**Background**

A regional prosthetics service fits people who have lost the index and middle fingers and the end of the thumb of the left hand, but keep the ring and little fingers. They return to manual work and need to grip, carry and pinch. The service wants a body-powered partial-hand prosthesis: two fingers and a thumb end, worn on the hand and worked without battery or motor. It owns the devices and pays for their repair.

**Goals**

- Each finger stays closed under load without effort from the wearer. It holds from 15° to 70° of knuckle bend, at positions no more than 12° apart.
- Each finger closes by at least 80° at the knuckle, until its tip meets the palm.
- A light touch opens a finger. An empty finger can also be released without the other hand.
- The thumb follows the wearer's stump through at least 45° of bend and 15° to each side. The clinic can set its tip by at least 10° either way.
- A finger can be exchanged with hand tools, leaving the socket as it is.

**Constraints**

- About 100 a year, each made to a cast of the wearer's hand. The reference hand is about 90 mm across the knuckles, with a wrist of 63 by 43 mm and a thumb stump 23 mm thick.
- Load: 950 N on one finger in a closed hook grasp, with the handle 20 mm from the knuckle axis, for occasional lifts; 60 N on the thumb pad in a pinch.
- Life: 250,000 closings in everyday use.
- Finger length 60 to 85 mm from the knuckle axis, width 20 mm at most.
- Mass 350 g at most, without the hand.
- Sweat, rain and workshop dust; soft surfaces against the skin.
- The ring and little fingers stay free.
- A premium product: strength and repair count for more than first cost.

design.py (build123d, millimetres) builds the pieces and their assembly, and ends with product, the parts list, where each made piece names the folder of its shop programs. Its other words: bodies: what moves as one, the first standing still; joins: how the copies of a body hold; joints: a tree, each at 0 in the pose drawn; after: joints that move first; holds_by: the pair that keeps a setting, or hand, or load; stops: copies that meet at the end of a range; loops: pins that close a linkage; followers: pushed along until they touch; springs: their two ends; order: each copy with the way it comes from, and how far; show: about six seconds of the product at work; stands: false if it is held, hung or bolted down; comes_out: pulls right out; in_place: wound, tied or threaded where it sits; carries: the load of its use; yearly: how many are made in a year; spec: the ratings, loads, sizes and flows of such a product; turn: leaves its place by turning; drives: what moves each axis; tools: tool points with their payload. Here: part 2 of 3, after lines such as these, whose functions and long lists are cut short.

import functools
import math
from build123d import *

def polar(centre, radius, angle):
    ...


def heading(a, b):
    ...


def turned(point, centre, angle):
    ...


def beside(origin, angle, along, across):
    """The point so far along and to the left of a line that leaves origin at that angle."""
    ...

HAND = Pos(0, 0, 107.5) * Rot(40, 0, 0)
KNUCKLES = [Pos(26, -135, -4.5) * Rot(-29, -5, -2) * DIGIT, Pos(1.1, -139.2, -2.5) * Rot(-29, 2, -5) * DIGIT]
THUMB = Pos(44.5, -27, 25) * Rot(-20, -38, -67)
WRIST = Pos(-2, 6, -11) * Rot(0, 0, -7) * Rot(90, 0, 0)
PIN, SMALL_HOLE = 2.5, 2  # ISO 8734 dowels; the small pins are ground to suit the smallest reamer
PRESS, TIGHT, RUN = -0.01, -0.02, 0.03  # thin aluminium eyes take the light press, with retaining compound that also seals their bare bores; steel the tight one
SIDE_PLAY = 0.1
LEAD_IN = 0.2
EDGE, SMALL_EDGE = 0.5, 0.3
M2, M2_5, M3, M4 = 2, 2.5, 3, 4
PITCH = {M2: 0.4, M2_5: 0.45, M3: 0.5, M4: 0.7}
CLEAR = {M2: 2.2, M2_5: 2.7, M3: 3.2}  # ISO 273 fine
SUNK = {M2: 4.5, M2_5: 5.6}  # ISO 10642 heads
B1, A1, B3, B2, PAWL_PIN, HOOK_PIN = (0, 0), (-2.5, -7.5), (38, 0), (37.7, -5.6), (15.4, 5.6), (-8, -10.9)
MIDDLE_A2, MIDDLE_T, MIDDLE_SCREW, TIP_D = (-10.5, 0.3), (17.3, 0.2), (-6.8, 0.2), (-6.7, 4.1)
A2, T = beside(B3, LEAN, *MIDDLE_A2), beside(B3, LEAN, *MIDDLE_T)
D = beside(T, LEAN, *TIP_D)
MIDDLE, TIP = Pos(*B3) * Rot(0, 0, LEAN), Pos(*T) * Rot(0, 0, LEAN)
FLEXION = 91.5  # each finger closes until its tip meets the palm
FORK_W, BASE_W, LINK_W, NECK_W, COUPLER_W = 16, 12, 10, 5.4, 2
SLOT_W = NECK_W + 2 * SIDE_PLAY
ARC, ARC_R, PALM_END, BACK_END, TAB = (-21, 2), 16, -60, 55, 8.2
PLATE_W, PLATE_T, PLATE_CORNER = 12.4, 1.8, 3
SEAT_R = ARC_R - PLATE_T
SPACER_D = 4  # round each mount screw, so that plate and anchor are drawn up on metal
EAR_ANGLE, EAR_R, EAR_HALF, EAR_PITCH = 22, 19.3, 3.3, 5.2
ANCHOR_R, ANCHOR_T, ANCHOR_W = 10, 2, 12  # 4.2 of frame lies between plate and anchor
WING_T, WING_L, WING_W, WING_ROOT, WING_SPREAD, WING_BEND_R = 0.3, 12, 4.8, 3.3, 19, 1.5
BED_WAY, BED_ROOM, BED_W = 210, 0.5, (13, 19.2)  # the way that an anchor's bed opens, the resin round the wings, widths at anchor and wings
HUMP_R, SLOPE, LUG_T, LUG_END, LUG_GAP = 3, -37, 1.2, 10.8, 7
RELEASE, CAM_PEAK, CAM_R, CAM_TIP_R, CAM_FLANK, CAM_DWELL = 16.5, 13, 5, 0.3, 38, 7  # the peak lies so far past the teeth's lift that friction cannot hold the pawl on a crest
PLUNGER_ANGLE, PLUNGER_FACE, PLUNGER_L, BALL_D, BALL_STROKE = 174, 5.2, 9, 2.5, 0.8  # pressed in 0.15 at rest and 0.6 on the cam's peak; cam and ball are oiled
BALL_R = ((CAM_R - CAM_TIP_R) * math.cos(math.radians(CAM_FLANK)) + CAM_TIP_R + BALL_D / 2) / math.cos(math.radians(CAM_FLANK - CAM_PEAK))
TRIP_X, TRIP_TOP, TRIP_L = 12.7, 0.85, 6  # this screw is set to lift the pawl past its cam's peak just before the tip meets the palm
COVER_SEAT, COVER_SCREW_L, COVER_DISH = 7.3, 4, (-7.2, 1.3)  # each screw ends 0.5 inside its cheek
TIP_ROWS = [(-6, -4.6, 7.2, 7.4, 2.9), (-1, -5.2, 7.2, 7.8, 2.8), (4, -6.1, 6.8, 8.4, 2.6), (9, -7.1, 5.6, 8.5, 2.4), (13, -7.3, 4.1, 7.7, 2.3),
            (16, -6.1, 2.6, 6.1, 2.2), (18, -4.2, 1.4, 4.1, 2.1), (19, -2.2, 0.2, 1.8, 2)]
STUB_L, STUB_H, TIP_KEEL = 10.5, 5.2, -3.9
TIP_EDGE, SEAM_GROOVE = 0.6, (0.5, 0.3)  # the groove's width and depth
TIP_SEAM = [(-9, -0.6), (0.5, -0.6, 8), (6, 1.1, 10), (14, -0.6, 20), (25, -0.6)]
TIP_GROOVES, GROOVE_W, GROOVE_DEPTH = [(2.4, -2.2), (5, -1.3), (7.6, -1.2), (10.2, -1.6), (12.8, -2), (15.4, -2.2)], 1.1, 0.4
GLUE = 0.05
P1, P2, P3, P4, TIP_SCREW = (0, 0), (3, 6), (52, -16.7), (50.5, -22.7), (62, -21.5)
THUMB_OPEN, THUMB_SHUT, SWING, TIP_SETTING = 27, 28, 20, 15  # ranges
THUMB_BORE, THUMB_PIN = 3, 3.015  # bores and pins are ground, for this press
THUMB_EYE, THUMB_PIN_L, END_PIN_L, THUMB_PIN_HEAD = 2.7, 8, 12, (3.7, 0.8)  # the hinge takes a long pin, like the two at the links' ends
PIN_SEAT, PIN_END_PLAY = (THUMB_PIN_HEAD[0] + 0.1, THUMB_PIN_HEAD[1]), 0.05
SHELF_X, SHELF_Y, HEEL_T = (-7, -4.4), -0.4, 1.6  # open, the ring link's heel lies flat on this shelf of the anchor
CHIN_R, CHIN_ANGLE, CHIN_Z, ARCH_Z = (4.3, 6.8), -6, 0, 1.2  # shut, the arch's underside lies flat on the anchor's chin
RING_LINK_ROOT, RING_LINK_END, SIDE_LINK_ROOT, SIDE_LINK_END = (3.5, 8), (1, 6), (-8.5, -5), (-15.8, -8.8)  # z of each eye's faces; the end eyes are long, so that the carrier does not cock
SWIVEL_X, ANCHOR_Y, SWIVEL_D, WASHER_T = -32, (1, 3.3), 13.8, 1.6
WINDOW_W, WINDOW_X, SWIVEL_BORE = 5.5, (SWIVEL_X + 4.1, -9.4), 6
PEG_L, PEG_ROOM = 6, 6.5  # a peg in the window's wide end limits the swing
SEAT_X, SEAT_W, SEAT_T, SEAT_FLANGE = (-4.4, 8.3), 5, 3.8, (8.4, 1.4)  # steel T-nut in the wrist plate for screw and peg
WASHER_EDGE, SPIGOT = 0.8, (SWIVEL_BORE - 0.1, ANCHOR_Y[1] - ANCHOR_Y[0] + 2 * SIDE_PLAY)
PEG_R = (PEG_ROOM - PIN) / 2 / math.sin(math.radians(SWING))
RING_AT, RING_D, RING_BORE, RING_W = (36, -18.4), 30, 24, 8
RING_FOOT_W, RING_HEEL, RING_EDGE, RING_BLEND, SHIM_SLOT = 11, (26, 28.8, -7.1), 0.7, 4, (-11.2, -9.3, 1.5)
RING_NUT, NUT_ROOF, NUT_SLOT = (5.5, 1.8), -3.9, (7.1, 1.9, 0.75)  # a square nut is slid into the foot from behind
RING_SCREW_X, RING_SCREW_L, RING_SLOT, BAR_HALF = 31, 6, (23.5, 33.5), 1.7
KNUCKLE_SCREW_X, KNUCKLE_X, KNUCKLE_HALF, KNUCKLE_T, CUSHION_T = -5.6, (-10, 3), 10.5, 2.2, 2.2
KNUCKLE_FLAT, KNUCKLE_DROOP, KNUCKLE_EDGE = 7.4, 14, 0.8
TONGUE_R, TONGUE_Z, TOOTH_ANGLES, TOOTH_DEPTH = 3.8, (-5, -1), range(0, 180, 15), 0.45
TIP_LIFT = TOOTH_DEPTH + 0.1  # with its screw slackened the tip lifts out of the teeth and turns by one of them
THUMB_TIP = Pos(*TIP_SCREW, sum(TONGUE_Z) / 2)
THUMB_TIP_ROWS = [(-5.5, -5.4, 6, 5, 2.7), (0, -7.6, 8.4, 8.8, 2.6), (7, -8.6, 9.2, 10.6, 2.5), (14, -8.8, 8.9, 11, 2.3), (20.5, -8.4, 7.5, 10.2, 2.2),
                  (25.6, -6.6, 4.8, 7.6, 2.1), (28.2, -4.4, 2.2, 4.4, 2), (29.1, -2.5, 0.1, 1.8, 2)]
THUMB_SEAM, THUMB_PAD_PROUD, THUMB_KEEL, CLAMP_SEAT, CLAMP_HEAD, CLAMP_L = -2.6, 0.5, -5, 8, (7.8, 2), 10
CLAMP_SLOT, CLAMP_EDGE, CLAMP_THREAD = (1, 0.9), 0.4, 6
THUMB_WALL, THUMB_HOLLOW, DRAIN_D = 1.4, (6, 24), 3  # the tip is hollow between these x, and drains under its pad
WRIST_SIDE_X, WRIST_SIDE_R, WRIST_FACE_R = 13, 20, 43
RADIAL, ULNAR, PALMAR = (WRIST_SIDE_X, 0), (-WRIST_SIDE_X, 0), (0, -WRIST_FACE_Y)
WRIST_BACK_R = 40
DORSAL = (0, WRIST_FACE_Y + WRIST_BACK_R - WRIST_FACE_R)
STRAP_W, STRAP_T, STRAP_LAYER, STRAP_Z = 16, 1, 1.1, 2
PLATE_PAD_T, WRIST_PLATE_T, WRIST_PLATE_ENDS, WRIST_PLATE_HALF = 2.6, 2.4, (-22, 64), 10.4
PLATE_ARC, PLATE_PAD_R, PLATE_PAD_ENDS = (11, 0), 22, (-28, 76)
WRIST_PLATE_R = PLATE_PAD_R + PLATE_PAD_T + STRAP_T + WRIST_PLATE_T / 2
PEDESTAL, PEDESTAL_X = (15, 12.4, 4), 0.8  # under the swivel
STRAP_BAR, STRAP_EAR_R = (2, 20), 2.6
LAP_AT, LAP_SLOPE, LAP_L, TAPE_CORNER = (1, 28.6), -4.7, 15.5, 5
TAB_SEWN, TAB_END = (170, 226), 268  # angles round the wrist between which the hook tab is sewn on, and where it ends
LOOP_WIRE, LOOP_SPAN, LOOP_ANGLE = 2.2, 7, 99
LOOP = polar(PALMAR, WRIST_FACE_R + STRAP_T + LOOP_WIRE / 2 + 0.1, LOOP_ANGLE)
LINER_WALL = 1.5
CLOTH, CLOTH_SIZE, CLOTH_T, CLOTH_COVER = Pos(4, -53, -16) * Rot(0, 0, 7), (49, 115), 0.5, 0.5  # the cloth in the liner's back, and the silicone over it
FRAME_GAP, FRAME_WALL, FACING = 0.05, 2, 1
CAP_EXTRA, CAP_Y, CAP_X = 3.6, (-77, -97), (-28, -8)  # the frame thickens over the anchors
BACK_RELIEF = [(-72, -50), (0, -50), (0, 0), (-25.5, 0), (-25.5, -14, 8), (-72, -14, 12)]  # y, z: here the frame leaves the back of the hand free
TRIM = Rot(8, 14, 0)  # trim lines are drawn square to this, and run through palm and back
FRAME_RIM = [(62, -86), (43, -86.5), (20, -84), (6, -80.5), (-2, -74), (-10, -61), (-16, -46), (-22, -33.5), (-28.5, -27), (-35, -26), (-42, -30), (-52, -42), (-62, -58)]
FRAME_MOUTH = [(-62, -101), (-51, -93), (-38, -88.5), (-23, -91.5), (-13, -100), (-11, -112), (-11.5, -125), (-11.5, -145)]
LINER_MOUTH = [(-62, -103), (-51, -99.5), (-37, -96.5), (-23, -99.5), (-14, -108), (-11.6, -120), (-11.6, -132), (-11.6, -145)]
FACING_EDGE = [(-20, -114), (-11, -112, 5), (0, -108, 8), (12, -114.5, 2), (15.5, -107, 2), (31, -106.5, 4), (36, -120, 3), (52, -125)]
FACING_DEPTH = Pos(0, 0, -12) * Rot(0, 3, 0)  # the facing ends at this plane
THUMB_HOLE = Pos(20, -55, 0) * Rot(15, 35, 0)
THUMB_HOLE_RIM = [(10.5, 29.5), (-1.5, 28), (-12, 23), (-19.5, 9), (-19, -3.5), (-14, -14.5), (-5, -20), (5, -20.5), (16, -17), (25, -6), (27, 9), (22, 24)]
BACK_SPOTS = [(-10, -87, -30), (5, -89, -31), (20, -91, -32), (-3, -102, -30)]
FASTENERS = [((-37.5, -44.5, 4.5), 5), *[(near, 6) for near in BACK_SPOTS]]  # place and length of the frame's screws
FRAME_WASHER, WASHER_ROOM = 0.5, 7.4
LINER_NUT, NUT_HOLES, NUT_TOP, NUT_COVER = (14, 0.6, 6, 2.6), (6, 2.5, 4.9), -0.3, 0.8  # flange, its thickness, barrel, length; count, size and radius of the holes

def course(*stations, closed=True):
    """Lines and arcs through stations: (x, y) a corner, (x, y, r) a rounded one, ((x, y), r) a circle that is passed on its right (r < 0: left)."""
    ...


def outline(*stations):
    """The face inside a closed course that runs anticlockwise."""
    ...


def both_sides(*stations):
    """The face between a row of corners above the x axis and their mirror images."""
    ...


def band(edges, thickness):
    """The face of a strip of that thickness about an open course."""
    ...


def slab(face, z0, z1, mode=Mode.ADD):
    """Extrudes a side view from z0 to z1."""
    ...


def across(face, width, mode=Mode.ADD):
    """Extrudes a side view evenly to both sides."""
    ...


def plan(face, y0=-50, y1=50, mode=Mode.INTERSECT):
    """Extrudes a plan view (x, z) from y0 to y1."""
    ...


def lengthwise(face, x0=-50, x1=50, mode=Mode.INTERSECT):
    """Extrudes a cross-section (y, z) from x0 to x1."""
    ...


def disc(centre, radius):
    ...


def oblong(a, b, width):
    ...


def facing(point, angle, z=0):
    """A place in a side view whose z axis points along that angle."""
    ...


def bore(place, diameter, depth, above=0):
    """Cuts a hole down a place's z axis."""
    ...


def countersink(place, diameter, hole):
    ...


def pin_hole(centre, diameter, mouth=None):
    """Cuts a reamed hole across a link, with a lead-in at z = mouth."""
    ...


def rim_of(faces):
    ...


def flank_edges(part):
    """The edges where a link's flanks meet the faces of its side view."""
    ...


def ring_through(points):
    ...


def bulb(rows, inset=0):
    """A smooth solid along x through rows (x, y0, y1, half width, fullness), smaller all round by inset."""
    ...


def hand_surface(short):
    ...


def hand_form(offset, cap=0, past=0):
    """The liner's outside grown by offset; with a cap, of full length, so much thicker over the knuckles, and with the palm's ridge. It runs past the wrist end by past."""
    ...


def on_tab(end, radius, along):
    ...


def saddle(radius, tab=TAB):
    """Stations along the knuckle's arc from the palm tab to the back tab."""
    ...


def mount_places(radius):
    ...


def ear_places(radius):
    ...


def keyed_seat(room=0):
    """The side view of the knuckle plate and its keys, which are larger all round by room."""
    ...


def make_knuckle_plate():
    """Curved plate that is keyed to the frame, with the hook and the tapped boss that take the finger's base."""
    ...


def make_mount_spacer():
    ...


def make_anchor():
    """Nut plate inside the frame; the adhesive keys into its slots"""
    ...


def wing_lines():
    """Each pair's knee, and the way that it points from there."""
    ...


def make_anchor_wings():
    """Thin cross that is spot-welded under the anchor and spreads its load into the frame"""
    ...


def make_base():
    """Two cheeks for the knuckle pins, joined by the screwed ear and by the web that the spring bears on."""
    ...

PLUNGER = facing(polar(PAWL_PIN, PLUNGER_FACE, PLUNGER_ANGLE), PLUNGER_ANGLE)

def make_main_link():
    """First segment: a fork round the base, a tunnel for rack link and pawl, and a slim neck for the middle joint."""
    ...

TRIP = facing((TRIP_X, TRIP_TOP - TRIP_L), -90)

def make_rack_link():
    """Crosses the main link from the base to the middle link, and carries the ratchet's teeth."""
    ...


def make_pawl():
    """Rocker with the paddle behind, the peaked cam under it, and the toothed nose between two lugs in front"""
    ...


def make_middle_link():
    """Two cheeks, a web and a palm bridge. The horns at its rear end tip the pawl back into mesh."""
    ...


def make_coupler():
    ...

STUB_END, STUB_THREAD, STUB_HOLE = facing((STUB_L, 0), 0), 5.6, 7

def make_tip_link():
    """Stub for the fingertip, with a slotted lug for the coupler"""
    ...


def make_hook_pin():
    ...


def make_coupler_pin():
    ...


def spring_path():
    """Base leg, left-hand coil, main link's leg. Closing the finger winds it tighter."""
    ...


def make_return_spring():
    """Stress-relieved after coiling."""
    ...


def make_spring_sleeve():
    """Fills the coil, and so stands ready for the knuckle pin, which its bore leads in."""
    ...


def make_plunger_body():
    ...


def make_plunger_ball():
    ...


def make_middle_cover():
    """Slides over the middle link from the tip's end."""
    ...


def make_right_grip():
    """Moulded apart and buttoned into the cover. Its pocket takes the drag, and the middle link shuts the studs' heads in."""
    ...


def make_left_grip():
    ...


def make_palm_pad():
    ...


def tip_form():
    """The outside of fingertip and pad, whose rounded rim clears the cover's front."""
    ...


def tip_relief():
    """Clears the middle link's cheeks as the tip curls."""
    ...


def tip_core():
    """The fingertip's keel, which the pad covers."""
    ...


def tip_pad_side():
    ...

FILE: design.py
def make_fingertip():
    form = tip_form()
    with BuildPart() as seam:
        across(band(course(*TIP_SEAM, closed=False), 2 * SEAM_GROOVE[0]), 30)
        add(bulb(TIP_ROWS, SEAM_GROOVE[1]), mode=Mode.SUBTRACT)
    with BuildPart() as tip:
        add(form)
        add(seam.part, mode=Mode.SUBTRACT)
        across(tip_pad_side(), 30, Mode.SUBTRACT)
        plan(tip_core(), TIP_KEEL, 1.1, Mode.ADD)
        tip_relief()
        across(outline((-9, -STUB_H / 2 - SIDE_PLAY), (STUB_L, -STUB_H / 2 - SIDE_PLAY), (STUB_L, STUB_H / 2 + SIDE_PLAY), (0.2, STUB_H / 2 + SIDE_PLAY), (-9, 9.3)), SLOT_W, Mode.SUBTRACT)
        lengthwise(oblong((0, 0), (-6, 0), CLEAR[M2]), STUB_L - 5, STUB_L + 1.5, Mode.SUBTRACT)
        lengthwise(oblong((0, 0), (-6, 0), 4.1), STUB_L + 1.5, STUB_L + 3.8, Mode.SUBTRACT)
        lengthwise(disc((0, 0), 1), STUB_L, 25, Mode.SUBTRACT)
    return tip.part


def tread(rows, ends, proud=0):
    """The grooves across a pad."""
    with BuildPart() as grooves:
        for x, y in ends:
            across(oblong((x, y), (x + 1.5, -14), GROOVE_W), 30)
        add(bulb(rows, GROOVE_DEPTH - proud), mode=Mode.SUBTRACT)
    return grooves.part


def make_fingertip_pad():
    form, grooves = tip_form(), tread(TIP_ROWS, TIP_GROOVES)
    with BuildPart() as pad:
        add(form)
        across(tip_pad_side(), 30, Mode.INTERSECT)
        add(grooves, mode=Mode.SUBTRACT)
        plan(tip_core(), TIP_KEEL, 2, Mode.SUBTRACT)
        tip_relief()
        lengthwise(disc((0, 0), 1), STUB_L, 25, Mode.SUBTRACT)
    return pad.part


# ---- Thumb

SWIVEL = Pos(SWIVEL_X, 0, 0) * Rot(-90, 0, 0)
KNUCKLE_SCREW = facing((KNUCKLE_SCREW_X, -THUMB_EYE), -90)
RING_SCREW = facing((RING_SCREW_X, 0), 90)


def make_thumb_anchor():
    """Swings on the wrist plate and carries the pins of both links. Its shelf and its chin end the hinge's range."""
    low, high = ANCHOR_Y
    near, far = RING_LINK_ROOT[0] - SIDE_PLAY, SIDE_LINK_ROOT[1] + SIDE_PLAY
    front, chin = SHELF_X[1], polar(P1, CHIN_R[1], CHIN_ANGLE)
    with BuildPart() as anchor:
        across(outline((-42, low), (-16, low, 6), (-9.5, -THUMB_EYE, 3), (front, -THUMB_EYE), (front, 0), (-8.4, 0, 2), (-15, high, 8), (-42, high)), 20)
        plan(outline(((SWIVEL_X, 0), SWIVEL_D / 2 + 0.5), (-22, -5.8, 15), (0, -5.8), (0, 7.4), (-8, 7.4, 3), (-12, 5.8, 4), (-22, 5.8, 15)))
        chamfer([edge for edge in rim_of(f for f in anchor.faces() if abs(f.normal_at().Y) > 0.01) if edge.center().X < front - 0.1], EDGE)
        slab(outline((-9, -THUMB_EYE + 1), (front, -THUMB_EYE), (P1, THUMB_EYE), (front, THUMB_EYE, 1), (-7.6, 0, 1.5), (-9, 0)), far, near)
        slab(oblong(P1, P2, 2 * THUMB_EYE), far, far + 4.4)
        slab(outline(P1, (0, -THUMB_EYE), (chin[0], -THUMB_EYE, 1), chin), CHIN_Z, near)
        fillet(anchor.edges().filter_by(Axis.Z).sort_by_distance((*polar(P1, THUMB_EYE, CHIN_ANGLE), near - 1))[0], 1.3)
        slab(outline((SHELF_X[0] - 1.4, SHELF_Y, 1.3), (0, SHELF_Y), (0, 5), (SHELF_X[0] - 4, 5)), near, 10, Mode.SUBTRACT)
        plan(disc((SWIVEL_X, 0), SWIVEL_BORE / 2), mode=Mode.SUBTRACT)
        plan(both_sides((WINDOW_X[0], PEG_ROOM / 2, 1.1), (-25, PEG_ROOM / 2, 10), (-21, WINDOW_W / 2, 10), (WINDOW_X[1], WINDOW_W / 2, 2.5)), mode=Mode.SUBTRACT)
        pin_hole(P1, THUMB_BORE, near)
        pin_hole(P2, THUMB_BORE)
        bore(KNUCKLE_SCREW, M2_5, 2 * THUMB_EYE)
    return anchor.part


def pin_seat(centre, face, way):
    """A running hole for a thumb pin, whose head lies flush in the face that looks along way."""
    pin_hole(centre, THUMB_PIN + RUN)
    bore(Pos(*centre, face) * Rot(90 - 90 * way, 0, 0), *PIN_SEAT)


def make_ring_link():
    """Arches over the stump and takes the ring in its slot. Its heel and the broad foot of its arch are the hinge's stops."""
    root, end, sole = RING_LINK_ROOT, RING_LINK_END, CHIN_ANGLE + THUMB_SHUT
    heel = [turned(corner, P1, -THUMB_OPEN) + (r,) for corner, r in (((SHELF_X[0] - 0.6, SHELF_Y + HEEL_T), 0.9), ((SHELF_X[0] - 0.6, SHELF_Y), 0.6), ((SHELF_X[1] + 1.1, SHELF_Y), 1.3))]
    with BuildPart() as link:
        across(outline(*heel, (P1, THUMB_EYE), (*polar(P1, 3.3, sole), 1.3), (*polar(P1, 8.2, sole), 3.1), (19, -BAR_HALF, 12), (39.8, -BAR_HALF, 3), (48.8, -14.6, 4), (P3, THUMB_EYE),
                       (52, -13.2, 6), (41.4, BAR_HALF, 5), (20, BAR_HALF, 12), (7, 6.8, 6), (-1.2, 3.2, 4)), 20)
        plan(outline((-9, ARCH_Z), (11, ARCH_Z, 5), (22, -4.2, 10), (35.6, -4.2, 6), (42, end[0], 5), (56, end[0]), (56, end[1]), (48, end[1], 8), (39, 4.2, 8), (19, 4.2, 12), (5, root[1], 6), (-9, root[1])))
        chamfer(flank_edges(link.part), EDGE)
        slab(outline(*[beside(P1, sole, along, side * 10) for along, side in ((-10, -1), (CHIN_R[0], -1), (CHIN_R[0], 1), (-10, 1))]), ARCH_Z, root[0], Mode.SUBTRACT)
        slot = [(x, 0) for x in RING_SLOT]
        plan(oblong(*slot, 6.2), 0, 10, Mode.SUBTRACT)
        plan(oblong(*slot, CLEAR[M3]), mode=Mode.SUBTRACT)
        pin_seat(P1, root[1], 1)
        pin_seat(P3, end[1], 1)
    return link.part


def make_side_link():
    """Bows round the stump and crosses the ring link, so that the tip curls as the thumb bends."""
    root, end = SIDE_LINK_ROOT, SIDE_LINK_END
    with BuildPart() as link:
        slab(outline((P2, THUMB_EYE), (9.6, 3.9, 5), (18.9, -4, 18), (34.8, -9.7, 20), (47.2, -19.4, 4), (P4, THUMB_EYE),
                     (49, -16.2, 10), (36.7, -6.1, 24), (20.7, -0.5, 15), (10.6, 7.4, 9)), -24, 0)
        plan(outline((-2, root[0]), (6.6, root[0], 3), (21.9, -16.8, 20), (44, -19.8, 8), (47.8, end[0], 2.2), (56, end[0]), (56, end[1]), (46.4, end[1], 2), (43.6, -15.6, 4), (22.8, -12.8, 18), (7, root[1], 4), (-2, root[1])))
        chamfer(flank_edges(link.part), EDGE)
        pin_seat(P2, root[0], -1)
        pin_seat(P4, end[0], -1)
    return link.part


def face_teeth(centre, z, reach, mode):
    """Radial grooves in the tongue, or the ridges of the tip that fill them."""
    for angle in TOOTH_ANGLES:
        with BuildSketch(facing(centre, angle, z)) as section:
            RegularPolygon(TOOTH_DEPTH, 4)
        extrude(section.sketch, reach, both=True, mode=mode)


def make_tip_carrier():
    """Joins both links, and holds the tip on a toothed tongue."""
    near, far = RING_LINK_END[0] - SIDE_PLAY, SIDE_LINK_END[1] + SIDE_PLAY
    x, y = TIP_SCREW
    with BuildPart() as carrier:
        slab(oblong(P3, P4, 2 * THUMB_EYE), TONGUE_Z[0] - 1, TONGUE_Z[1] - 0.5)
        slab(disc(P3, THUMB_EYE), TONGUE_Z[0], near)
        slab(disc(P4, THUMB_EYE), far, TONGUE_Z[0])
        slab(outline((P4[0], y - TONGUE_R), (TIP_SCREW, TONGUE_R), (P4[0], y + TONGUE_R)), TONGUE_Z[0], TONGUE_Z[1] - 0.5)
        slab(disc(TIP_SCREW, TONGUE_R), *TONGUE_Z)
        face_teeth(TIP_SCREW, TONGUE_Z[1], TONGUE_R + 0.2, Mode.SUBTRACT)
        pin_hole(P3, THUMB_BORE, near)
        pin_hole(P4, THUMB_BORE)
        pin_hole(TIP_SCREW, M3)
    return carrier.part

def thumb_core():
    return both_sides((6.5, 5.5, 1.5), (23.5, 4.5, 4))


def make_thumb_tip():
    """The flanks of its mouth end the tip's setting."""
    lips = [beside((0, 0), 180 + side * TIP_SETTING, 12, side * (TONGUE_R + 0.02)) for side in (-1, 1)]
    half, (back, front), floor = (TONGUE_Z[1] - TONGUE_Z[0]) / 2, THUMB_HOLLOW, THUMB_SEAM + THUMB_WALL
    with BuildPart() as hollow:
        add(bulb(THUMB_TIP_ROWS[:-1], THUMB_WALL))
        across(outline((back, floor, 1), (front, floor, 1), (front, 12), (back, 12)), 30, Mode.INTERSECT)
        for x in (back + DRAIN_D, front - DRAIN_D - 1):
            plan(disc((x, 0), DRAIN_D / 2), THUMB_KEEL, 0, Mode.ADD)
    with BuildPart() as tip:
        add(bulb(THUMB_TIP_ROWS))
        across(thumb_pad_side(), 30, Mode.SUBTRACT)
        plan(thumb_core(), THUMB_KEEL, 0, Mode.ADD)
        add(hollow.part, mode=Mode.SUBTRACT)
        slab(outline(*lips, ((0.2, 0), TONGUE_R + 0.1)), -half - TIP_LIFT, half, Mode.SUBTRACT)
        face_teeth((0, 0), half, TONGUE_R, Mode.ADD)
        slab(disc((0, 0), CLEAR[M3] / 2), -3, 12, Mode.SUBTRACT)
        slab(disc((0, 0), CLAMP_HEAD[0] / 2 + 0.2), CLAMP_SEAT, 12, Mode.SUBTRACT)
    return tip.part


def thumb_pad_side():
    return outline((5.4, THUMB_SEAM), (5.4, -40), (50, -40), (50, 14), (24, THUMB_SEAM, 8))


def make_thumb_pad():
    grooves = tread(THUMB_TIP_ROWS, [(x, THUMB_SEAM - 1.4) for x in range(8, 27, 3)], THUMB_PAD_PROUD)
    with BuildPart() as pad:
        add(bulb(THUMB_TIP_ROWS, -THUMB_PAD_PROUD))
        across(thumb_pad_side(), 30, Mode.INTERSECT)
        fillet(pad.faces().sort_by(Axis.X)[0].edges().sort_by(Axis.Y)[0], 1)
        add(grooves, mode=Mode.SUBTRACT)
        plan(thumb_core(), THUMB_KEEL, 0, Mode.SUBTRACT)
    return pad.part


def make_thumb_ring():
    (x, y), (heel, sole, under), (width, height, corner) = RING_AT, RING_HEEL, NUT_SLOT
    with BuildPart() as ring:
        lengthwise(disc((y, 0), RING_D / 2), x - RING_W / 2, x + RING_W / 2, Mode.ADD)
        lengthwise(disc((y, 0), RING_BORE / 2), mode=Mode.SUBTRACT)
        fillet(ring.edges().filter_by(GeomType.CIRCLE), RING_EDGE)
        across(outline((heel, -BAR_HALF), (heel, -2.2), (sole, under), (x, under), (x, -BAR_HALF)), RING_FOOT_W)
        with BuildSketch(Plane.YZ.offset(x)) as blend:
            add([disc((y, 0), RING_D / 2), both_sides((y, RING_FOOT_W / 2), (-BAR_HALF, RING_FOOT_W / 2))])
            fillet(blend.vertices().group_by(Axis.X)[-2], RING_BLEND)
        extrude(amount=RING_EDGE - RING_W / 2)
        lengthwise(disc((y, 0), RING_BORE / 2 - 0.02), mode=Mode.SUBTRACT)
        lengthwise(both_sides((NUT_ROOF - height, width / 2, corner), (NUT_ROOF, width / 2, corner)), heel - 1, RING_SCREW_X + RING_NUT[0] / 2 + SIDE_PLAY, Mode.SUBTRACT)
        bore(RING_SCREW, CLEAR[M3], RING_SCREW_L + 2)
        across(oblong((x, SHIM_SLOT[0]), (x, SHIM_SLOT[1]), SHIM_SLOT[2]), RING_D, Mode.SUBTRACT)
    return ring.part


def knuckle_course(y, half):
    """A line across the knuckle pad at height y; its ends droop round the thumb."""
    knee = KNUCKLE_FLAT - (-THUMB_EYE - y) * math.tan(math.radians(KNUCKLE_DROOP / 2))
    drop = (half - knee) * math.tan(math.radians(KNUCKLE_DROOP))
    return [(y - drop, -half), (y, -knee, 20 + y), (y, knee, 20 + y), (y - drop, half)]


def knuckle_layer(top, thickness, grow):
    """A drooping plate with round corners and a rounded rim."""
    with BuildPart() as layer:
        lengthwise(band(course(*knuckle_course(top - thickness / 2, KNUCKLE_HALF + 4), closed=False), thickness), mode=Mode.ADD)
        plan(both_sides((KNUCKLE_X[0] - grow, KNUCKLE_HALF + grow, 4 + grow), (KNUCKLE_X[1] + grow, KNUCKLE_HALF + grow, 4 + grow)))
        fillet([edge for edge in layer.edges() if abs((edge % 0.5).Y) < 0.9 and not (abs((edge % 0.5).X) > 0.999 and abs(edge.center().Z) < KNUCKLE_HALF - 0.1)], KNUCKLE_EDGE)
    return layer.part


def make_knuckle_pad():
    layer = knuckle_layer(-THUMB_EYE, KNUCKLE_T, 0)
    with BuildPart() as pad:
        add(layer)
        slab(disc(P1, THUMB_EYE + 0.3), RING_LINK_ROOT[0] - 0.3, RING_LINK_ROOT[1] + 0.3, Mode.SUBTRACT)
        bore(KNUCKLE_SCREW, CLEAR[M2_5], 0, KNUCKLE_T)
        countersink(KNUCKLE_SCREW * Pos(0, 0, KNUCKLE_T), SUNK[M2_5], CLEAR[M2_5])
    return pad.part


def make_knuckle_cushion():
    return knuckle_layer(-THUMB_EYE - KNUCKLE_T, CUSHION_T, 1)


def make_swivel_washer():
    """Its spigot is screwed down on the steel seat as the swing's pivot; the anchor turns under its rim."""
    with BuildPart() as washer:
        slab(disc((0, 0), SWIVEL_D / 2), 0, WASHER_T)
        chamfer(washer.edges().sort_by(Axis.Z)[-1], WASHER_EDGE)
        slab(disc((0, 0), SPIGOT[0] / 2), -SPIGOT[1], 0)
        pin_hole((0, 0), CLEAR[M2_5])
        countersink(Pos(0, 0, WASHER_T), SUNK[M2_5], CLEAR[M2_5])
    return washer.part


def headed_pin(length):
    with BuildPart() as pin:
        slab(disc((0, 0), THUMB_PIN / 2), -length, 0)
        chamfer(pin.edges().sort_by(Axis.Z)[0], LEAD_IN)
        slab(disc((0, 0), THUMB_PIN_HEAD[0] / 2), PIN_END_PLAY - THUMB_PIN_HEAD[1], 0)
    return pin.part


def make_thumb_pin():
    return headed_pin(THUMB_PIN_L)


def make_thumb_end_pin():
    return headed_pin(END_PIN_L)


def make_clamp_screw():
    with BuildPart() as screw:
        slab(disc((0, 0), CLAMP_HEAD[0] / 2), 0, CLAMP_HEAD[1])
        slab(disc((0, 0), M3 / 2), -CLAMP_L, 0)
        chamfer([screw.edges().sort_by(Axis.Z)[k] for k in (0, -1)], CLAMP_EDGE)
        with Locations((0, 0, CLAMP_HEAD[1])):
            Box(CLAMP_HEAD[0], CLAMP_SLOT[0], 2 * CLAMP_SLOT[1], mode=Mode.SUBTRACT)
    return screw.part


# ---- Wrist

ON_WRIST = WRIST.inverse() * THUMB * SWIVEL * Pos(0, 0, ANCHOR_Y[0])


def wrist_arc(radius, thickness, ends):
    """The section of a curved plate with round ends."""
    spots = [polar(PLATE_ARC, radius, angle) for angle in (ends[0], sum(ends) / 2, ends[1])]
    with BuildSketch() as section:
        SlotArc(Edge.make_three_point_arc(*spots), thickness)
    return section.sketch


def seat_section(room=0):
    """The T across the swivel seat."""
    flange, thickness = SEAT_FLANGE
    steps = [(SEAT_W / 2 + room, 0), (SEAT_W / 2 + room, thickness - SEAT_T + room), (flange / 2 + room, thickness - SEAT_T + room), (flange / 2 + room, -SEAT_T - room)]
    return outline(*[(-y, z) for y, z in steps], *steps[::-1])


def make_swivel_seat():
    with BuildPart() as seat:
        lengthwise(seat_section(), *SEAT_X, Mode.ADD)
        pin_hole((0, 0), M2_5)
        pin_hole((PEG_R, 0), PIN + TIGHT, 0)
    return seat.part


def make_wrist_plate():
    """Lies over the thumb's base joint, with a bar for a strap at each end."""
    (a, b), (low, high) = WRIST_PLATE_ENDS, (STRAP_Z - WRIST_PLATE_HALF, STRAP_Z + WRIST_PLATE_HALF)
    section = wrist_arc(WRIST_PLATE_R - STRAP_T / 2, WRIST_PLATE_T + STRAP_T, (a, b))
    with BuildPart() as pedestal:
        with BuildSketch(ON_WRIST * Pos(PEDESTAL_X, 0)):
            RectangleRounded(*PEDESTAL)
        extrude(amount=-14, taper=-6)
        across(disc(PLATE_ARC, WRIST_PLATE_R), 60, Mode.SUBTRACT)
        slab(disc(PLATE_ARC, 60), low, high - 0.1, Mode.INTERSECT)
    with BuildPart() as plate:
        slab(section, low, high)
        fillet(plate.edges().group_by(Axis.Z)[0] + plate.edges().group_by(Axis.Z)[-1], 1.3)
        for bar, (start, end), tail in zip(PLATE_BARS, ((a - 9, a + 7), (b - 7, b + 9)), (a + 22, b - 22)):
            span = STRAP_Z - STRAP_W / 2 - 0.15, STRAP_Z + STRAP_W / 2 + 0.15
            slab(outline(PLATE_ARC, polar(PLATE_ARC, 40, start), polar(PLATE_ARC, 40, end)), *span, Mode.SUBTRACT)
            with BuildPart():
                for ear in ((low - 0.2, span[0] - 0.05), (span[1] + 0.05, high + 0.2)):
                    fillet(flank_edges(slab(outline((bar, STRAP_EAR_R), (polar(PLATE_ARC, WRIST_PLATE_R - 0.3, tail), 1.3)), *ear)), 0.7)
            slab(disc(bar, STRAP_BAR[0] / 2 + GLUE), STRAP_Z - STRAP_BAR[1] / 2, high + 1, Mode.SUBTRACT)
        across(disc(PLATE_ARC, PLATE_PAD_R + PLATE_PAD_T), 60, Mode.SUBTRACT)
        add(pedestal.part)
        bore(ON_WRIST, SWIVEL_D + 2.6, 0, 10)
        bore(ON_WRIST, M3, SEAT_T + 0.6)
        extrude(ON_WRIST * (Plane.YZ.offset(SEAT_X[0]) * seat_section(2 * GLUE)), 20, dir=Plane(ON_WRIST).x_dir, mode=Mode.SUBTRACT)
    return plate.part


def make_plate_pad():
    section = wrist_arc(PLATE_PAD_R + PLATE_PAD_T / 2, PLATE_PAD_T, PLATE_PAD_ENDS)
    with BuildPart() as pad:
        slab(section, STRAP_Z - WRIST_PLATE_HALF - 0.5, STRAP_Z + WRIST_PLATE_HALF + 0.5)
        fillet(pad.edges().group_by(Axis.Z)[0] + pad.edges().group_by(Axis.Z)[-1], 1)
    return pad.part


FOLD_R, SEWN_R = (LOOP_WIRE + STRAP_T) / 2 + 0.02, (STRAP_BAR[0] + STRAP_T) / 2 + 0.02
LOOP_BARS = [beside(LOOP, LOOP_ANGLE, 0, side * LOOP_SPAN / 2) for side in (-1, 1)]
PLATE_BARS = [polar(PLATE_ARC, WRIST_PLATE_R, end) for end in WRIST_PLATE_ENDS]


def round_wrist(layer):
    """The circles that a layer of the band follows round the little finger's side, the back and the thumb's side."""
    lift = STRAP_T / 2 + layer * STRAP_LAYER
    return (ULNAR, WRIST_SIDE_R + lift), (DORSAL, WRIST_BACK_R + lift), (RADIAL, WRIST_SIDE_R + lift)


def short_strap_course():
    """A closed link from the plate's bar to the wire loop. Its round end laps the other, and is box-stitched to it."""
    (x, y), step = LAP_AT, STRAP_LAYER
    return course((x + 1, y - step - 0.1), (PLATE_BARS[1], -SEWN_R), ((6, -4), 28.7), (LOOP_BARS[0], -FOLD_R), (x - 1.8, y - step, FOLD_R), (x + 0.2, y, FOLD_R), polar(LAP_AT, LAP_L, LAP_SLOPE), closed=False)


def long_strap_course():
    """Loop tape, sewn round the plate's bar. It runs round the back of the wrist and through the wire loop, and is drawn back over itself."""
    pad_end, lip = polar(PLATE_ARC, PLATE_PAD_R + PLATE_PAD_T / 2, PLATE_PAD_ENDS[0]), (PLATE_PAD_T + STRAP_T) / 2 + 0.1
    _, top = round_wrist(2)[0]
    return course(beside(ULNAR, TAB_SEWN[1], top, 1.5), (ULNAR, -top), (LOOP_BARS[1], -FOLD_R), *round_wrist(0),
                  (pad_end, lip), (PLATE_BARS[0], -SEWN_R), (pad_end, -lip - STRAP_LAYER), polar(*round_wrist(1)[2], -58), closed=False)


def hook_tab_course():
    side, back, _ = round_wrist(1)
    return course(beside(ULNAR, TAB_SEWN[0], side[1], -1.5), side, back, beside(DORSAL, TAB_END, back[1], TAPE_CORNER + 0.5), closed=False)


def tape(edges):
    """A length of tape along a course, whose last end has round corners."""
    with BuildPart() as strip:
        across(band(edges, STRAP_T), STRAP_W)
        fillet(strip.faces().sort_by_distance(edges[-1] @ 1)[0].edges().sort_by(SortBy.LENGTH)[:2], TAPE_CORNER)
    return strip.part


def make_short_strap():
    return tape(short_strap_course())


def make_long_strap():
    with BuildPart() as strap:
        across(band(long_strap_course(), STRAP_T), STRAP_W)
    return strap.part


def make_hook_tab():
    """Hook tape, sewn under the long strap's free end. All of it grips that strap, from 10 tighter to 20 slacker than it stands"""
    return tape(hook_tab_course())


def loop_course():
    r = LOOP_SPAN / 2
    return course((0.1, -r), ((STRAP_W / 2 + 0.3, 0), r), ((-STRAP_W / 2 - 0.3, 0), r), (-0.1, -r), closed=False)


def make_strap_loop():
    path = Wire(loop_course())
    with BuildPart() as loop:
        with BuildSketch(Plane(path @ 0, z_dir=path % 0)):
            Circle(LOOP_WIRE / 2)
        sweep(path=path)
    return loop.part


# ---- Socket


def trimmer(*lines):
    """A prism through the socket, bounded by smooth lines whose ends are joined straight."""
    curves = [Edge.make_spline([Vector(p) for p in line]) for line in lines]
    joints = [Edge.make_line(a @ 1, b @ 0) for a, b in zip(curves, curves[1:] + curves[:1])]
    return TRIM * Solid.extrude(Pos(0, 0, -70) * Face(Wire(curves + joints)), (0, 0, 140))


def liner_openings():
    fingers = trimmer(LINER_MOUTH, [(-70, -145), (-70, -103)])
    thumb = THUMB_HOLE * Solid.extrude(Face(ring_through([Vector(x, y, -6) for x, y in THUMB_HOLE_RIM])), (0, 0, 50))
    return fingers, thumb


@functools.cache
def fasteners():
    """Where the frame's screws pass the liner's outside."""
    surface = hand_surface(True)
    spots = [surface.closest_points(Vertex(*near))[0] for near, _ in FASTENERS]
    return [Plane(spot, z_dir=surface.normal_at(spot)).location for spot in spots]


NUT_FOOT = NUT_TOP - LINER_NUT[3]
WASHER_SEATS = [NUT_FOOT + 0.4 + length - FRAME_WASHER for _, length in FASTENERS]  # each screw ends 0.4 inside its nut


def make_liner_nut():
    """Moulded into the liner, whose silicone keys through the holes of its flange. The frame is clamped against its barrel"""
    (flange, thickness, barrel, _), (count, hole, radius) = LINER_NUT, NUT_HOLES
    with BuildPart() as nut:
        with BuildSketch(Pos(0, 0, NUT_FOOT)):
            Circle(flange / 2)
            with PolarLocations(radius, count):
                Circle(hole / 2, mode=Mode.SUBTRACT)
        extrude(amount=thickness)
        slab(disc((0, 0), barrel / 2), NUT_FOOT, NUT_TOP)
        pin_hole((0, 0), M3)
    return nut.part


@functools.cache
def cloth_blank():
    outside, inside = (CLOTH.inverse() * hand_form(-CLOTH_COVER - layer) for layer in (0, CLOTH_T))
    with BuildPart() as blank:
        add(outside)
        Box(*CLOTH_SIZE, 30, align=(Align.CENTER, Align.CENTER, Align.MAX), mode=Mode.INTERSECT)
        add(inside, mode=Mode.SUBTRACT)
    return blank.part


def make_liner_cloth():
    """Woven polyester, moulded into the liner's back. The back nuts stand through it, and it takes their pull up to under the wrist band"""
    blank = cloth_blank()
    with BuildPart() as cloth:
        add(blank)
        for place in fasteners()[1:]:
            bore(CLOTH.inverse() * place, LINER_NUT[2], LINER_WALL)
    return cloth.part


def liner_hollow():
    """The room for the hand, less a low boss that covers each nut."""
    with BuildPart() as hollow:
        add(hand_form(-LINER_WALL, past=1))
        with Locations(*[place * Pos(0, 0, NUT_FOOT - NUT_COVER) for place in fasteners()]):
            Cone(LINER_NUT[0] / 2 + 0.5, LINER_NUT[0] / 2 + 3.5, 2.5, align=(Align.CENTER, Align.CENTER, Align.MIN), mode=Mode.SUBTRACT)
    return hollow.part


def make_liner():
    hollow, nut, cloth = liner_hollow(), make_liner_nut(), cloth_blank()
    with BuildPart() as liner:
        add(hand_form(0))
        add([hollow, *liner_openings()], mode=Mode.SUBTRACT)
        for place in fasteners():
            bore(place, LINER_NUT[2], -NUT_TOP, 1)
            bore(place, M3 + 1, -NUT_FOOT)
            add(place * nut, mode=Mode.SUBTRACT)
        add(CLOTH * cloth, mode=Mode.SUBTRACT)
    return liner.part


def nut_land(place, mode):
    """The flat inside the frame that a liner nut is drawn against."""
    extrude(place * Pos(0, 0, NUT_TOP) * disc((0, 0), LINER_NUT[2] / 2 - 0.2), FRAME_WALL - 0.4, mode=mode)


def knuckle_mound():
    """The frame's build-up under a knuckle plate."""
    rim = SEAT_R + 0.8
    with BuildPart() as mound:
        across(outline(on_tab(PALM_END, SEAT_R - 7, TAB + 4) + (3,), on_tab(PALM_END, rim - 0.6, TAB + 2.6) + (3,), (ARC, rim),
                       on_tab(BACK_END, rim, TAB + 2.8) + (4,), on_tab(BACK_END, SEAT_R - 14, TAB + 9) + (3,)), PLATE_W + 5.6)
        fillet(flank_edges(mound.part), 1.8)
    return mound.part


def plate_recess():
    """The frame's recess for a knuckle plate, with the plate's round corners and the ways for its keys."""
    keyways, height = keyed_seat(2 * GLUE) & disc(ARC, SEAT_R + 0.5), 8
    with BuildPart() as recess:
        across(band(course(*saddle(SEAT_R + height / 2, TAB + 0.4), closed=False), height), PLATE_W + 1)
        fillet([edge for edge in recess.edges() if abs(edge.length - height) < 0.01], PLATE_CORNER + 0.4)
        across(keyways, PLATE_W + 4 * GLUE)
    return recess.part


@functools.cache
def anchor_bed():
    """The hollow that an anchor and its wings are set into from inside"""
    (palm, palm_way), (back, back_way) = wing_lines()
    room = WING_T / 2 + BED_ROOM
    along = lambda length: (beside(palm, palm_way, length, room), beside(back, back_way, length, -room))
    opened = lambda *line: outline(polar(line[0], 16, BED_WAY), *line, polar(line[-1], 18, BED_WAY))
    tips, waists = along(WING_L + 0.3), along(-1)
    with BuildPart() as bed:
        for side, width in zip((opened(*saddle(ANCHOR_R, TAB + BED_ROOM)), opened(tips[0], *waists, tips[1])), BED_W):
            with BuildPart():
                fillet(flank_edges(across(side, width)), 0.45)
    return bed.part


def potting(knuckle):
    anchor, wings, hand = make_anchor(), make_anchor_wings(), knuckle.inverse() * hand_form(FRAME_GAP, past=1)
    bed = anchor_bed()
    with BuildPart() as resin:
        add(bed)
        add([hand, anchor, wings], mode=Mode.SUBTRACT)
        for place in mount_places(ANCHOR_R):  # left by the dummy screws
            bore(place, CLEAR[M2], ANCHOR_T + 1)
        for place in fasteners():
            nut_land(knuckle.inverse() * place, Mode.SUBTRACT)
    return resin.solids().sort_by(SortBy.VOLUME)[-1]


def make_index_potting():
    return potting(KNUCKLES[0])


def make_long_potting():
    return potting(KNUCKLES[1])


def make_frame():
    """Wraps the palm and caps the missing knuckles."""
    mound, bed, recess = knuckle_mound(), anchor_bed(), plate_recess()
    with BuildPart() as frame:
        add(hand_form(FRAME_GAP + FRAME_WALL, CAP_EXTRA))
        add([knuckle * mound for knuckle in KNUCKLES])
        add(hand_form(FRAME_GAP, past=1), mode=Mode.SUBTRACT)
        add(trimmer(FRAME_RIM, FRAME_MOUTH, [(0, -146), (62, -146)]), mode=Mode.INTERSECT)
        lengthwise(outline(*BACK_RELIEF), -70, 10, Mode.SUBTRACT)
        for knuckle in KNUCKLES:
            add(knuckle * recess, mode=Mode.SUBTRACT)
            add(knuckle * bed, mode=Mode.SUBTRACT)
            for place in mount_places(SEAT_R):
                bore(knuckle * place, SPACER_D + 2 * GLUE, SEAT_R - ANCHOR_R + 1, 1)
            for place in ear_places(SEAT_R):
                bore(knuckle * place, M3, 0.6, 1)
        for place, seat in zip(fasteners(), WASHER_SEATS):
            nut_land(place, Mode.ADD)
            bore(place, WASHER_ROOM, -1, seat + 4)
            extrude(place * Pos(0, 0, 1) * disc((0, 0), WASHER_ROOM / 2), seat - 1)
            bore(place, CLEAR[M3], 1, seat)
    return frame.part


def facing_patch():
    """All that lies within the facing's edges."""
    with BuildPart() as patch:
        add(trimmer([(x - 0.4, y - 0.6) for x, y in FRAME_RIM], [(x + 0.3, y + 0.5) for x, y in FRAME_MOUTH], [(0, -146), (62, -146)]))
        extrude(TRIM * outline((70, -150), (70, -125), *FACING_EDGE[::-1], (-20, -150)), 80, both=True, mode=Mode.SUBTRACT)
        split(bisect_by=Plane(FACING_DEPTH))
        bore(fasteners()[0], WASHER_ROOM + 0.2, 2, 8)
    return patch.part


def make_palm_facing():
    patch = facing_patch()
    with BuildPart() as skin:
        add(hand_form(FRAME_GAP + FRAME_WALL + FACING, CAP_EXTRA))
        add(patch, mode=Mode.INTERSECT)
        add(hand_form(FRAME_GAP + FRAME_WALL, CAP_EXTRA), mode=Mode.SUBTRACT)
    return skin.part


# ---- Standard parts


def hex_socket(top, key, depth):
    corners = [polar((0, 0), key / math.sqrt(3), 60 * k) for k in range(6)]
    slab(outline(*corners), top - depth, top, Mode.SUBTRACT)


def lobe_socket(top, d):
    """ISO 10664: T6, T8 or T10."""
    points = {M2: 1.75, M2_5: 2.4, M3: 2.8}[d]
    with BuildSketch(Pos(0, 0, top)) as lobes:
        Circle(points / 2)
        with PolarLocations(0.55 * points, 6):
            Circle(0.19 * points, mode=Mode.SUBTRACT)
    extrude(lobes.sketch, -0.38 * d, mode=Mode.SUBTRACT)


def make_sunk_screw(d, length):
    head = SUNK[d] / 2
    with BuildPart() as screw:
        revolve(Plane.XZ * outline((0, 0), (0, -length), (0.4 * d, -length), (d / 2, 0.1 * d - length), (d / 2, d / 2 - head), (head, 0)), Axis.Z)
        lobe_socket(0, d)
    return screw.part


def make_button_screw(d, length, key=None):
    head, height = 0.94 * d, 0.55 * d
    with BuildPart() as screw:
        revolve(Plane.XZ * outline((0, height), (0, -length), (0.38 * d, -length), (d / 2, 0.12 * d - length), (d / 2, 0), (head, 0), (head, 0.1 * d), (0.62 * d, height, 0.45 * d)), Axis.Z)
        if key:
            hex_socket(height, key, 0.35 * d)
        else:
            lobe_socket(height, d)
    return screw.part


def make_tip_screw():
    with BuildPart() as screw:
        slab(disc((0, 0), 1.9), 0, 2)
        slab(disc((0, 0), M2 / 2), -6, 0)
        hex_socket(2, 1.5, 1.1)
    return screw.part


def make_release_screw():
    with BuildPart() as screw:
        slab(disc((0, 0), M2 / 2), -TRIP_L, 0)
        chamfer(screw.edges().sort_by(Axis.Z)[0], 0.5)
        hex_socket(0, 0.9, 1.5)
    return screw.part


def make_dowel(d, length):
    with BuildPart() as dowel:
        slab(disc((0, 0), d / 2), 0, length)
        chamfer(dowel.edges().filter_by(GeomType.CIRCLE), d / 10)
    return dowel.part


def make_frame_washer():
    with BuildPart() as washer:
        slab(disc((0, 0), 3.5), 0, FRAME_WASHER)
        pin_hole((0, 0), CLEAR[M3])
    return washer.part


def make_ring_nut():
    side, height = RING_NUT
    with BuildPart() as nut:
        Box(side, side, height, align=(Align.CENTER, Align.CENTER, Align.MAX))
        pin_hole((0, 0), M3)
    return nut.part


FINGERS = [HAND * knuckle for knuckle in KNUCKLES]
ON_THUMB, ON_STRAP = HAND * THUMB, HAND * WRIST * Pos(0, 0, STRAP_Z)


def on_fingers(piece, *places):
    return [finger * place * piece for finger in FINGERS for place in places or [Pos()]]


def pinned(pin, *centres):
    half = pin.bounding_box().size.Z / 2
    return [copy for centre in centres for copy in on_fingers(pin, Pos(*centre, -half))]


if __name__ == "__main__":
    thumb_pins = [Pos(*P3, RING_LINK_END[1]), Pos(*P4, SIDE_LINK_END[0]) * Rot(180, 0, 0), Pos(*P1, RING_LINK_ROOT[1])]
    washer_seats = [HAND * place * Pos(0, 0, seat) for place, seat in zip(fasteners(), WASHER_SEATS)]
    assembly = Compound(children=[
        HAND * make_frame(),  # Frame-1
        HAND * make_palm_facing(),  # Palm facing-1
        HAND * make_liner(),  # Liner-1
        HAND * CLOTH * make_liner_cloth(),  # Liner cloth-1
        *[HAND * place * make_liner_nut() for place in fasteners()],  # Liner nut
        *[seat * make_frame_washer() for seat in washer_seats],  # Frame washer
        washer_seats[0] * Pos(0, 0, FRAME_WASHER) * make_button_screw(M3, FASTENERS[0][1], 2),  # Frame screw-1
        *[seat * Pos(0, 0, FRAME_WASHER) * make_button_screw(M3, FASTENERS[1][1], 2) for seat in washer_seats[1:]],  # Back screw
        *on_fingers(make_anchor()),  # Anchor
        *on_fingers(make_anchor_wings()),  # Anchor wings
        FINGERS[0] * make_index_potting(),  # Index potting-1
        FINGERS[1] * make_long_potting(),  # Long potting-1
        *on_fingers(make_mount_spacer(), *mount_places(ANCHOR_R)),  # Mount spacer

        *on_fingers(make_knuckle_plate()),  # Knuckle plate
        *on_fingers(make_sunk_screw(M2, 8), *mount_places(ARC_R)),  # Mount screw
        *on_fingers(make_base()),  # Base
        *on_fingers(make_button_screw(M2_5, 5), *ear_places(EAR_R)),  # Base screw
        *on_fingers(make_main_link()),  # Main link
        *on_fingers(make_rack_link()),  # Rack link
        *on_fingers(make_release_screw(), TRIP),  # Release screw
        *on_fingers(make_pawl()),  # Pawl
        *on_fingers(make_plunger_body(), PLUNGER),  # Plunger
        *on_fingers(make_plunger_ball(), Pos(*polar(PAWL_PIN, BALL_R, PLUNGER_ANGLE))),  # Plunger ball
        *on_fingers(make_return_spring()),  # Return spring
        *on_fingers(make_spring_sleeve()),  # Spring sleeve
        *on_fingers(make_middle_link(), MIDDLE),  # Middle link
        *on_fingers(make_coupler()),  # Coupler
        *on_fingers(make_tip_link(), TIP),  # Tip link
        *pinned(make_dowel(PIN, FORK_W), B1),  # Knuckle pin
        *pinned(make_hook_pin(), HOOK_PIN),  # Hook pin
        *pinned(make_dowel(PIN, LINK_W), A1, PAWL_PIN, A2, B3, T),  # Link pin
        *pinned(make_coupler_pin(), B2, D),  # Coupler pin
        *on_fingers(make_middle_cover(), MIDDLE),  # Middle cover
        *on_fingers(make_right_grip(), MIDDLE),  # Right grip
        *on_fingers(make_left_grip(), MIDDLE),  # Left grip
        *on_fingers(make_palm_pad(), MIDDLE),  # Palm pad
        *on_fingers(make_button_screw(M2_5, COVER_SCREW_L, 1.5), *[MIDDLE * Pos(*MIDDLE_SCREW) * Rot(turn, 0, 0) * Pos(0, 0, COVER_SEAT) for turn in (0, 180)]),  # Cover screw
        *on_fingers(make_fingertip(), TIP),  # Fingertip
        *on_fingers(make_fingertip_pad(), TIP),  # Fingertip pad
        *on_fingers(make_tip_screw(), TIP * STUB_END * Pos(0, 0, 1.5)),  # Tip screw
        HAND * WRIST * make_plate_pad(),  # Plate pad-1
        HAND * WRIST * make_wrist_plate(),  # Wrist plate-1
        *[ON_STRAP * Pos(*bar, -STRAP_BAR[1] / 2) * make_dowel(*STRAP_BAR) for bar in PLATE_BARS],  # Strap bar
        ON_STRAP * make_short_strap(),  # Short strap-1
        ON_STRAP * make_hook_tab(),  # Hook tab-1
        ON_STRAP * make_long_strap(),  # Long strap-1
        ON_STRAP * facing(LOOP, LOOP_ANGLE) * make_strap_loop(),  # Strap loop-1
        HAND * WRIST * ON_WRIST * make_swivel_seat(),  # Swivel seat-1
        HAND * WRIST * ON_WRIST * Pos(PEG_R, 0, -SEAT_T) * make_dowel(PIN, PEG_L),  # Swing peg-1
        ON_THUMB * SWIVEL * Pos(0, 0, ANCHOR_Y[0] + SPIGOT[1]) * make_swivel_washer(),  # Swivel washer-1
        ON_THUMB * SWIVEL * Pos(0, 0, ANCHOR_Y[0] + SPIGOT[1] + WASHER_T) * make_sunk_screw(M2_5, 8),  # Swivel screw-1
        ON_THUMB * make_thumb_anchor(),  # Thumb anchor-1
        ON_THUMB * make_knuckle_pad(),  # Knuckle pad-1
        ON_THUMB * make_knuckle_cushion(),  # Knuckle cushion-1
        ON_THUMB * KNUCKLE_SCREW * Pos(0, 0, KNUCKLE_T) * make_sunk_screw(M2_5, 5),  # Pad screw-1
        ON_THUMB * make_ring_link(),  # Ring link-1
        ON_THUMB * make_side_link(),  # Side link-1
        ON_THUMB * make_tip_carrier(),  # Tip carrier-1
        ON_THUMB * Pos(*P2, SIDE_LINK_ROOT[0]) * Rot(180, 0, 0) * make_thumb_pin(),  # Thumb pin-1
        *[ON_THUMB * place * make_thumb_end_pin() for place in thumb_pins],  # Thumb end pin
        ON_THUMB * make_thumb_ring(),  # Thumb ring-1
        ON_THUMB * Pos(RING_SCREW_X, NUT_ROOF) * Rot(-90, 0, 0) * make_ring_nut(),  # Ring nut-1
        ON_THUMB * RING_SCREW * make_button_screw(M3, RING_SCREW_L),  # Ring screw-1
        ON_THUMB * THUMB_TIP * make_thumb_tip(),  # Thumb tip-1
        ON_THUMB * THUMB_TIP * make_thumb_pad(),  # Thumb pad-1
        ON_THUMB * THUMB_TIP * Pos(0, 0, CLAMP_SEAT) * make_clamp_screw(),  # Clamp screw-1
    ])


def spot(place, point, z=0):
    return list((place * Pos(*point, z)).position)


def way(place, x, y, z):
    return list((place * Pos(x, y, z)).position - place.position)


def hinge(name, on, moves, place, centre, **more):
    """Closing counts as positive."""
    return {"name": name, "type": "hinge", "on": on, "moves": moves, "at": spot(place, centre), "axis": way(place, 0, 0, -1), **more}


def loop(a, b, place, centre):
    return {"between": [a, b], "at": spot(place, centre), "axis": way(place, 0, 0, -1)}


def put(copies, place, side=(0, 0, 1), travel=30):
    return {"put": copies, "from": way(place, *side), "travel": travel}


def made(name, material, finish, **more):
    return {name: {"folder": name.lower().replace(" ", "_"), "material": material, "finish": finish, **more}}


def thread(d, place, top, bottom, male=False):
    return {"male": male, "d": d, "pitch": PITCH[d], "from": spot(place, (0, 0), top), "to": spot(place, (0, 0), bottom)}


def finger_entries(k, name):
    """Bodies, joints, joins and the order of assembly of finger k."""
    f = FINGERS[k]
    one = lambda *pieces: [f"{piece}-{k + 1}" for piece in pieces]
    several = lambda piece, count: [f"{piece}-{k * count + n + 1}" for n in range(count)]
    a1, pawl_pin, a2, b3, t = [f"Link pin-{2 * n + k + 1}" for n in range(5)]
    b2, d = [f"Coupler pin-{2 * n + k + 1}" for n in range(2)]
    main, rack, middle, coupler, tip, pawl, ball = [f"{name} {body}" for body in ("main link", "rack link", "middle link", "coupler", "tip", "pawl", "detent ball")]
    cover_screws, spacers, spring, potted = several("Cover screw", 2), several("Mount spacer", 4), spring_path(), f"{name.title()} potting-1"
    pressed = [(*one("Knuckle pin"), "Main link"), (*one("Hook pin"), "Base"), (a1, "Base"), (pawl_pin, "Main link"), (b2, "Main link"), (a2, "Middle link"), (b3, "Middle link"), (t, "Middle link"), (d, "Tip link")]
    return {
        "bodies": {main: one("Main link", "Knuckle pin", "Spring sleeve", "Plunger") + [pawl_pin, b2], rack: one("Rack link", "Release screw"),
                   middle: one("Middle link", "Middle cover", *COVER_PADS) + cover_screws + [a2, b3, t], coupler: one("Coupler"),
                   tip: one("Tip link", "Fingertip", "Fingertip pad", "Tip screw") + [d], pawl: one("Pawl"), ball: one("Plunger ball")},
        "joins": [[pin, *one(link), "press"] for pin, link in pressed] + [[*one(pad, "Middle cover"), "snap"] for pad in COVER_PADS]
        + [[*one("Fingertip pad", "Fingertip"), "glue"], [*one("Anchor wings", "Anchor"), "weld"]] + [[copy, potted, "glue"] for copy in ("Frame-1", *one("Anchor", "Anchor wings"))]
        + [[copy, "Frame-1", "glue"] for copy in one("Knuckle plate") + spacers],
        "joints": [hinge(f"{name} knuckle", "socket", main, f, B1, range=[0, FLEXION], holds_by=one("Pawl", "Rack link")),
                   hinge(f"{name} rack pivot", "socket", rack, f, A1), hinge(f"{name} middle joint", main, middle, f, B3),
                   hinge(f"{name} coupler pivot", main, coupler, f, B2), hinge(f"{name} end joint", middle, tip, f, T),
                   hinge(f"{name} paddle", main, pawl, f, PAWL_PIN, range=[-RELEASE, 0]),
                   {"name": f"{name} detent", "type": "slide", "on": main, "moves": ball, "at": spot(f * PLUNGER, (0, 0)), "axis": way(f * PLUNGER, 0, 0, 1), "range": [0, BALL_STROKE]}],
        "loops": [loop(rack, middle, f, A2), loop(coupler, tip, f, D)],
        "followers": [{"joint": f"{name} paddle", "between": one("Pawl", "Rack link", "Release screw"), "toward": 1},
                      {"joint": f"{name} detent", "between": one("Plunger ball", "Pawl"), "toward": -1}],
        "stops": [{"joint": f"{name} knuckle", "at": 0, "between": one("Middle link", "Pawl")},
                  {"joint": f"{name} knuckle", "at": FLEXION, "between": [*one("Fingertip pad"), "Palm facing-1"]}],
        "springs": [{"copy": one("Return spring")[0], "from": ["socket", list((f * Pos(spring[0] @ 0)).position)], "to": [main, list((f * Pos(spring[2] @ 1)).position)]}],
        "anchor": [{"group": f"{name} anchor", "steps": [{"put": one("Anchor wings")}, put(one("Anchor"), f, (1, 0, 0))]},
                   {"put": [f"@{name} anchor"], "path": [way(f, *polar((0, 0), 16, BED_WAY), 0), way(HAND, 7 * k - 7, 45, 4), way(HAND, 0, 60, 0)]}, {"put": [potted], "in_place": "poured"},
                   *[put([spacer], f * place) for spacer, place in zip(spacers, mount_places(ARC_R))],
                   put(one("Knuckle plate"), f, (1, 0, 0)), *[put([screw], f * place) for screw, place in zip(several("Mount screw", 4), mount_places(ARC_R))]],
        "order": [
            {"group": f"{name} cover", "steps": [{"put": one("Middle cover")}, *[put(one(pad), f * MIDDLE, side) for pad, side in zip(COVER_PADS, ((0, 0, 1), (0, 0, -1), (0, -1, 0)))]]},
            {"group": f"{name} fingertip", "steps": [{"put": one("Fingertip")}, put(one("Tip screw"), f * TIP, (0, -1, 0)), put(one("Fingertip pad"), f * TIP, (0, -1, 0))]},
            {"group": f"{name} rack", "steps": [{"put": one("Rack link")}, put(one("Release screw"), f * TRIP)]},
            {"group": f"{name} end links", "steps": [{"put": one("Tip link")}, put(one("Coupler"), f, (-1, 0, 0)), put([d], f)]},
            {"group": f"{name} base", "steps": [{"put": one("Return spring")}, put(one("Spring sleeve"), f), put(one("Base"), f, (-1, 0, 0)), put(one("Hook pin"), f)]},
            {"group": f"{name} finger", "steps": [
                {"put": one("Main link")}, put(one("Middle link"), f * MIDDLE, (0, 1, 0)), put([b3], f), put([f"@{name} end links"], f, (0.94, 0.34, 0)), put([b2, t], f),
                put([f"@{name} rack"], f, (-0.89, -0.45, 0), 60), put([a2], f),
                {"put": one("Pawl"), "path": [way(f, *polar((0, 0), -1.8, SLOPE), 0), way(f, 0, 30, 0)]}, put([pawl_pin], f), put(one("Plunger", "Plunger ball"), f * PLUNGER),
                put([f"@{name} base"], f, (-1, 0, 0)), put(one("Knuckle pin") + [a1], f),
                put([f"@{name} cover"], f * MIDDLE, (1, 0, 0), 50), put(cover_screws[:1], f), put(cover_screws[1:], f, (0, 0, -1)),
                put([f"@{name} fingertip"], f * TIP, (1, 0, 0))]},
            {"put": [f"@{name} finger"], "turn": {"at": spot(f, HOOK_PIN), "axis": way(f, 0, 0, -1), "angle": 55},
             "path": [way(f, *polar((0, 0), length, heading(ARC, HOOK_PIN) - turn), 0) for length, turn in ((2.2, 90), (100, 0))]},
            put(several("Base screw", 2), f * ear_places(EAR_R)[0], travel=6)],  # fitted and driven with the finger closed, which takes the paddle out of the way
    }


def of_fingers(key):
    return [entry for finger in finger_lists for entry in finger[key]]


COVER_PADS = ("Right grip", "Left grip", "Palm pad")
finger_lists = [finger_entries(k, name) for k, name in enumerate(("index", "long"))]
ALUMINIUM, STAINLESS, HARD = "aluminium 7075-T6", "stainless steel 304", "stainless steel 420"
BRIGHT, STEEL, BLACK, RUBBER = "aluminium", "stainless steel", "black plastic", "black rubber"
PLUNGER_NAME = "spring ball plunger M4 x 9, stainless, ball 2.5, stroke 0.8, 4 to 10 N, with thread lock"
HOOK_LOAD, HOOK_POINT = 950, (20, -2.7)
PINCH, PINCH_POINT = 60, (16, -9)  # an adult's pinch, N, and where it meets the thumb's pad
SWING_AXIS, FRAME_SCREWS = ON_THUMB * SWIVEL, ["Frame screw-1", *[f"Back screw-{k + 1}" for k in range(len(BACK_SPOTS))]]
LINER_NUTS = [f"Liner nut-{k + 1}" for k in range(len(FASTENERS))]

product = {
    "name": "Body-powered partial-hand prosthesis",
    "yearly": 100,
    "pieces": {
        **made("Frame", "resin", BLACK),
        **made("Palm facing", "rubber NBR", "#5b5a58 rubber"),
        **made("Liner", "silicone", "#d0d2d5 rubber"),
        **made("Liner cloth", "fabric", "#d0d2d5 fabric"),
        **made("Liner nut", "stainless steel 303", STEEL, threads=[thread(M3, Pos(), NUT_TOP, NUT_FOOT)]),
        **made("Anchor", STAINLESS, STEEL, threads=[thread(M2, place, 0, -ANCHOR_T) for place in mount_places(ANCHOR_R)]),
        **made("Anchor wings", STAINLESS, STEEL, flexible=True),
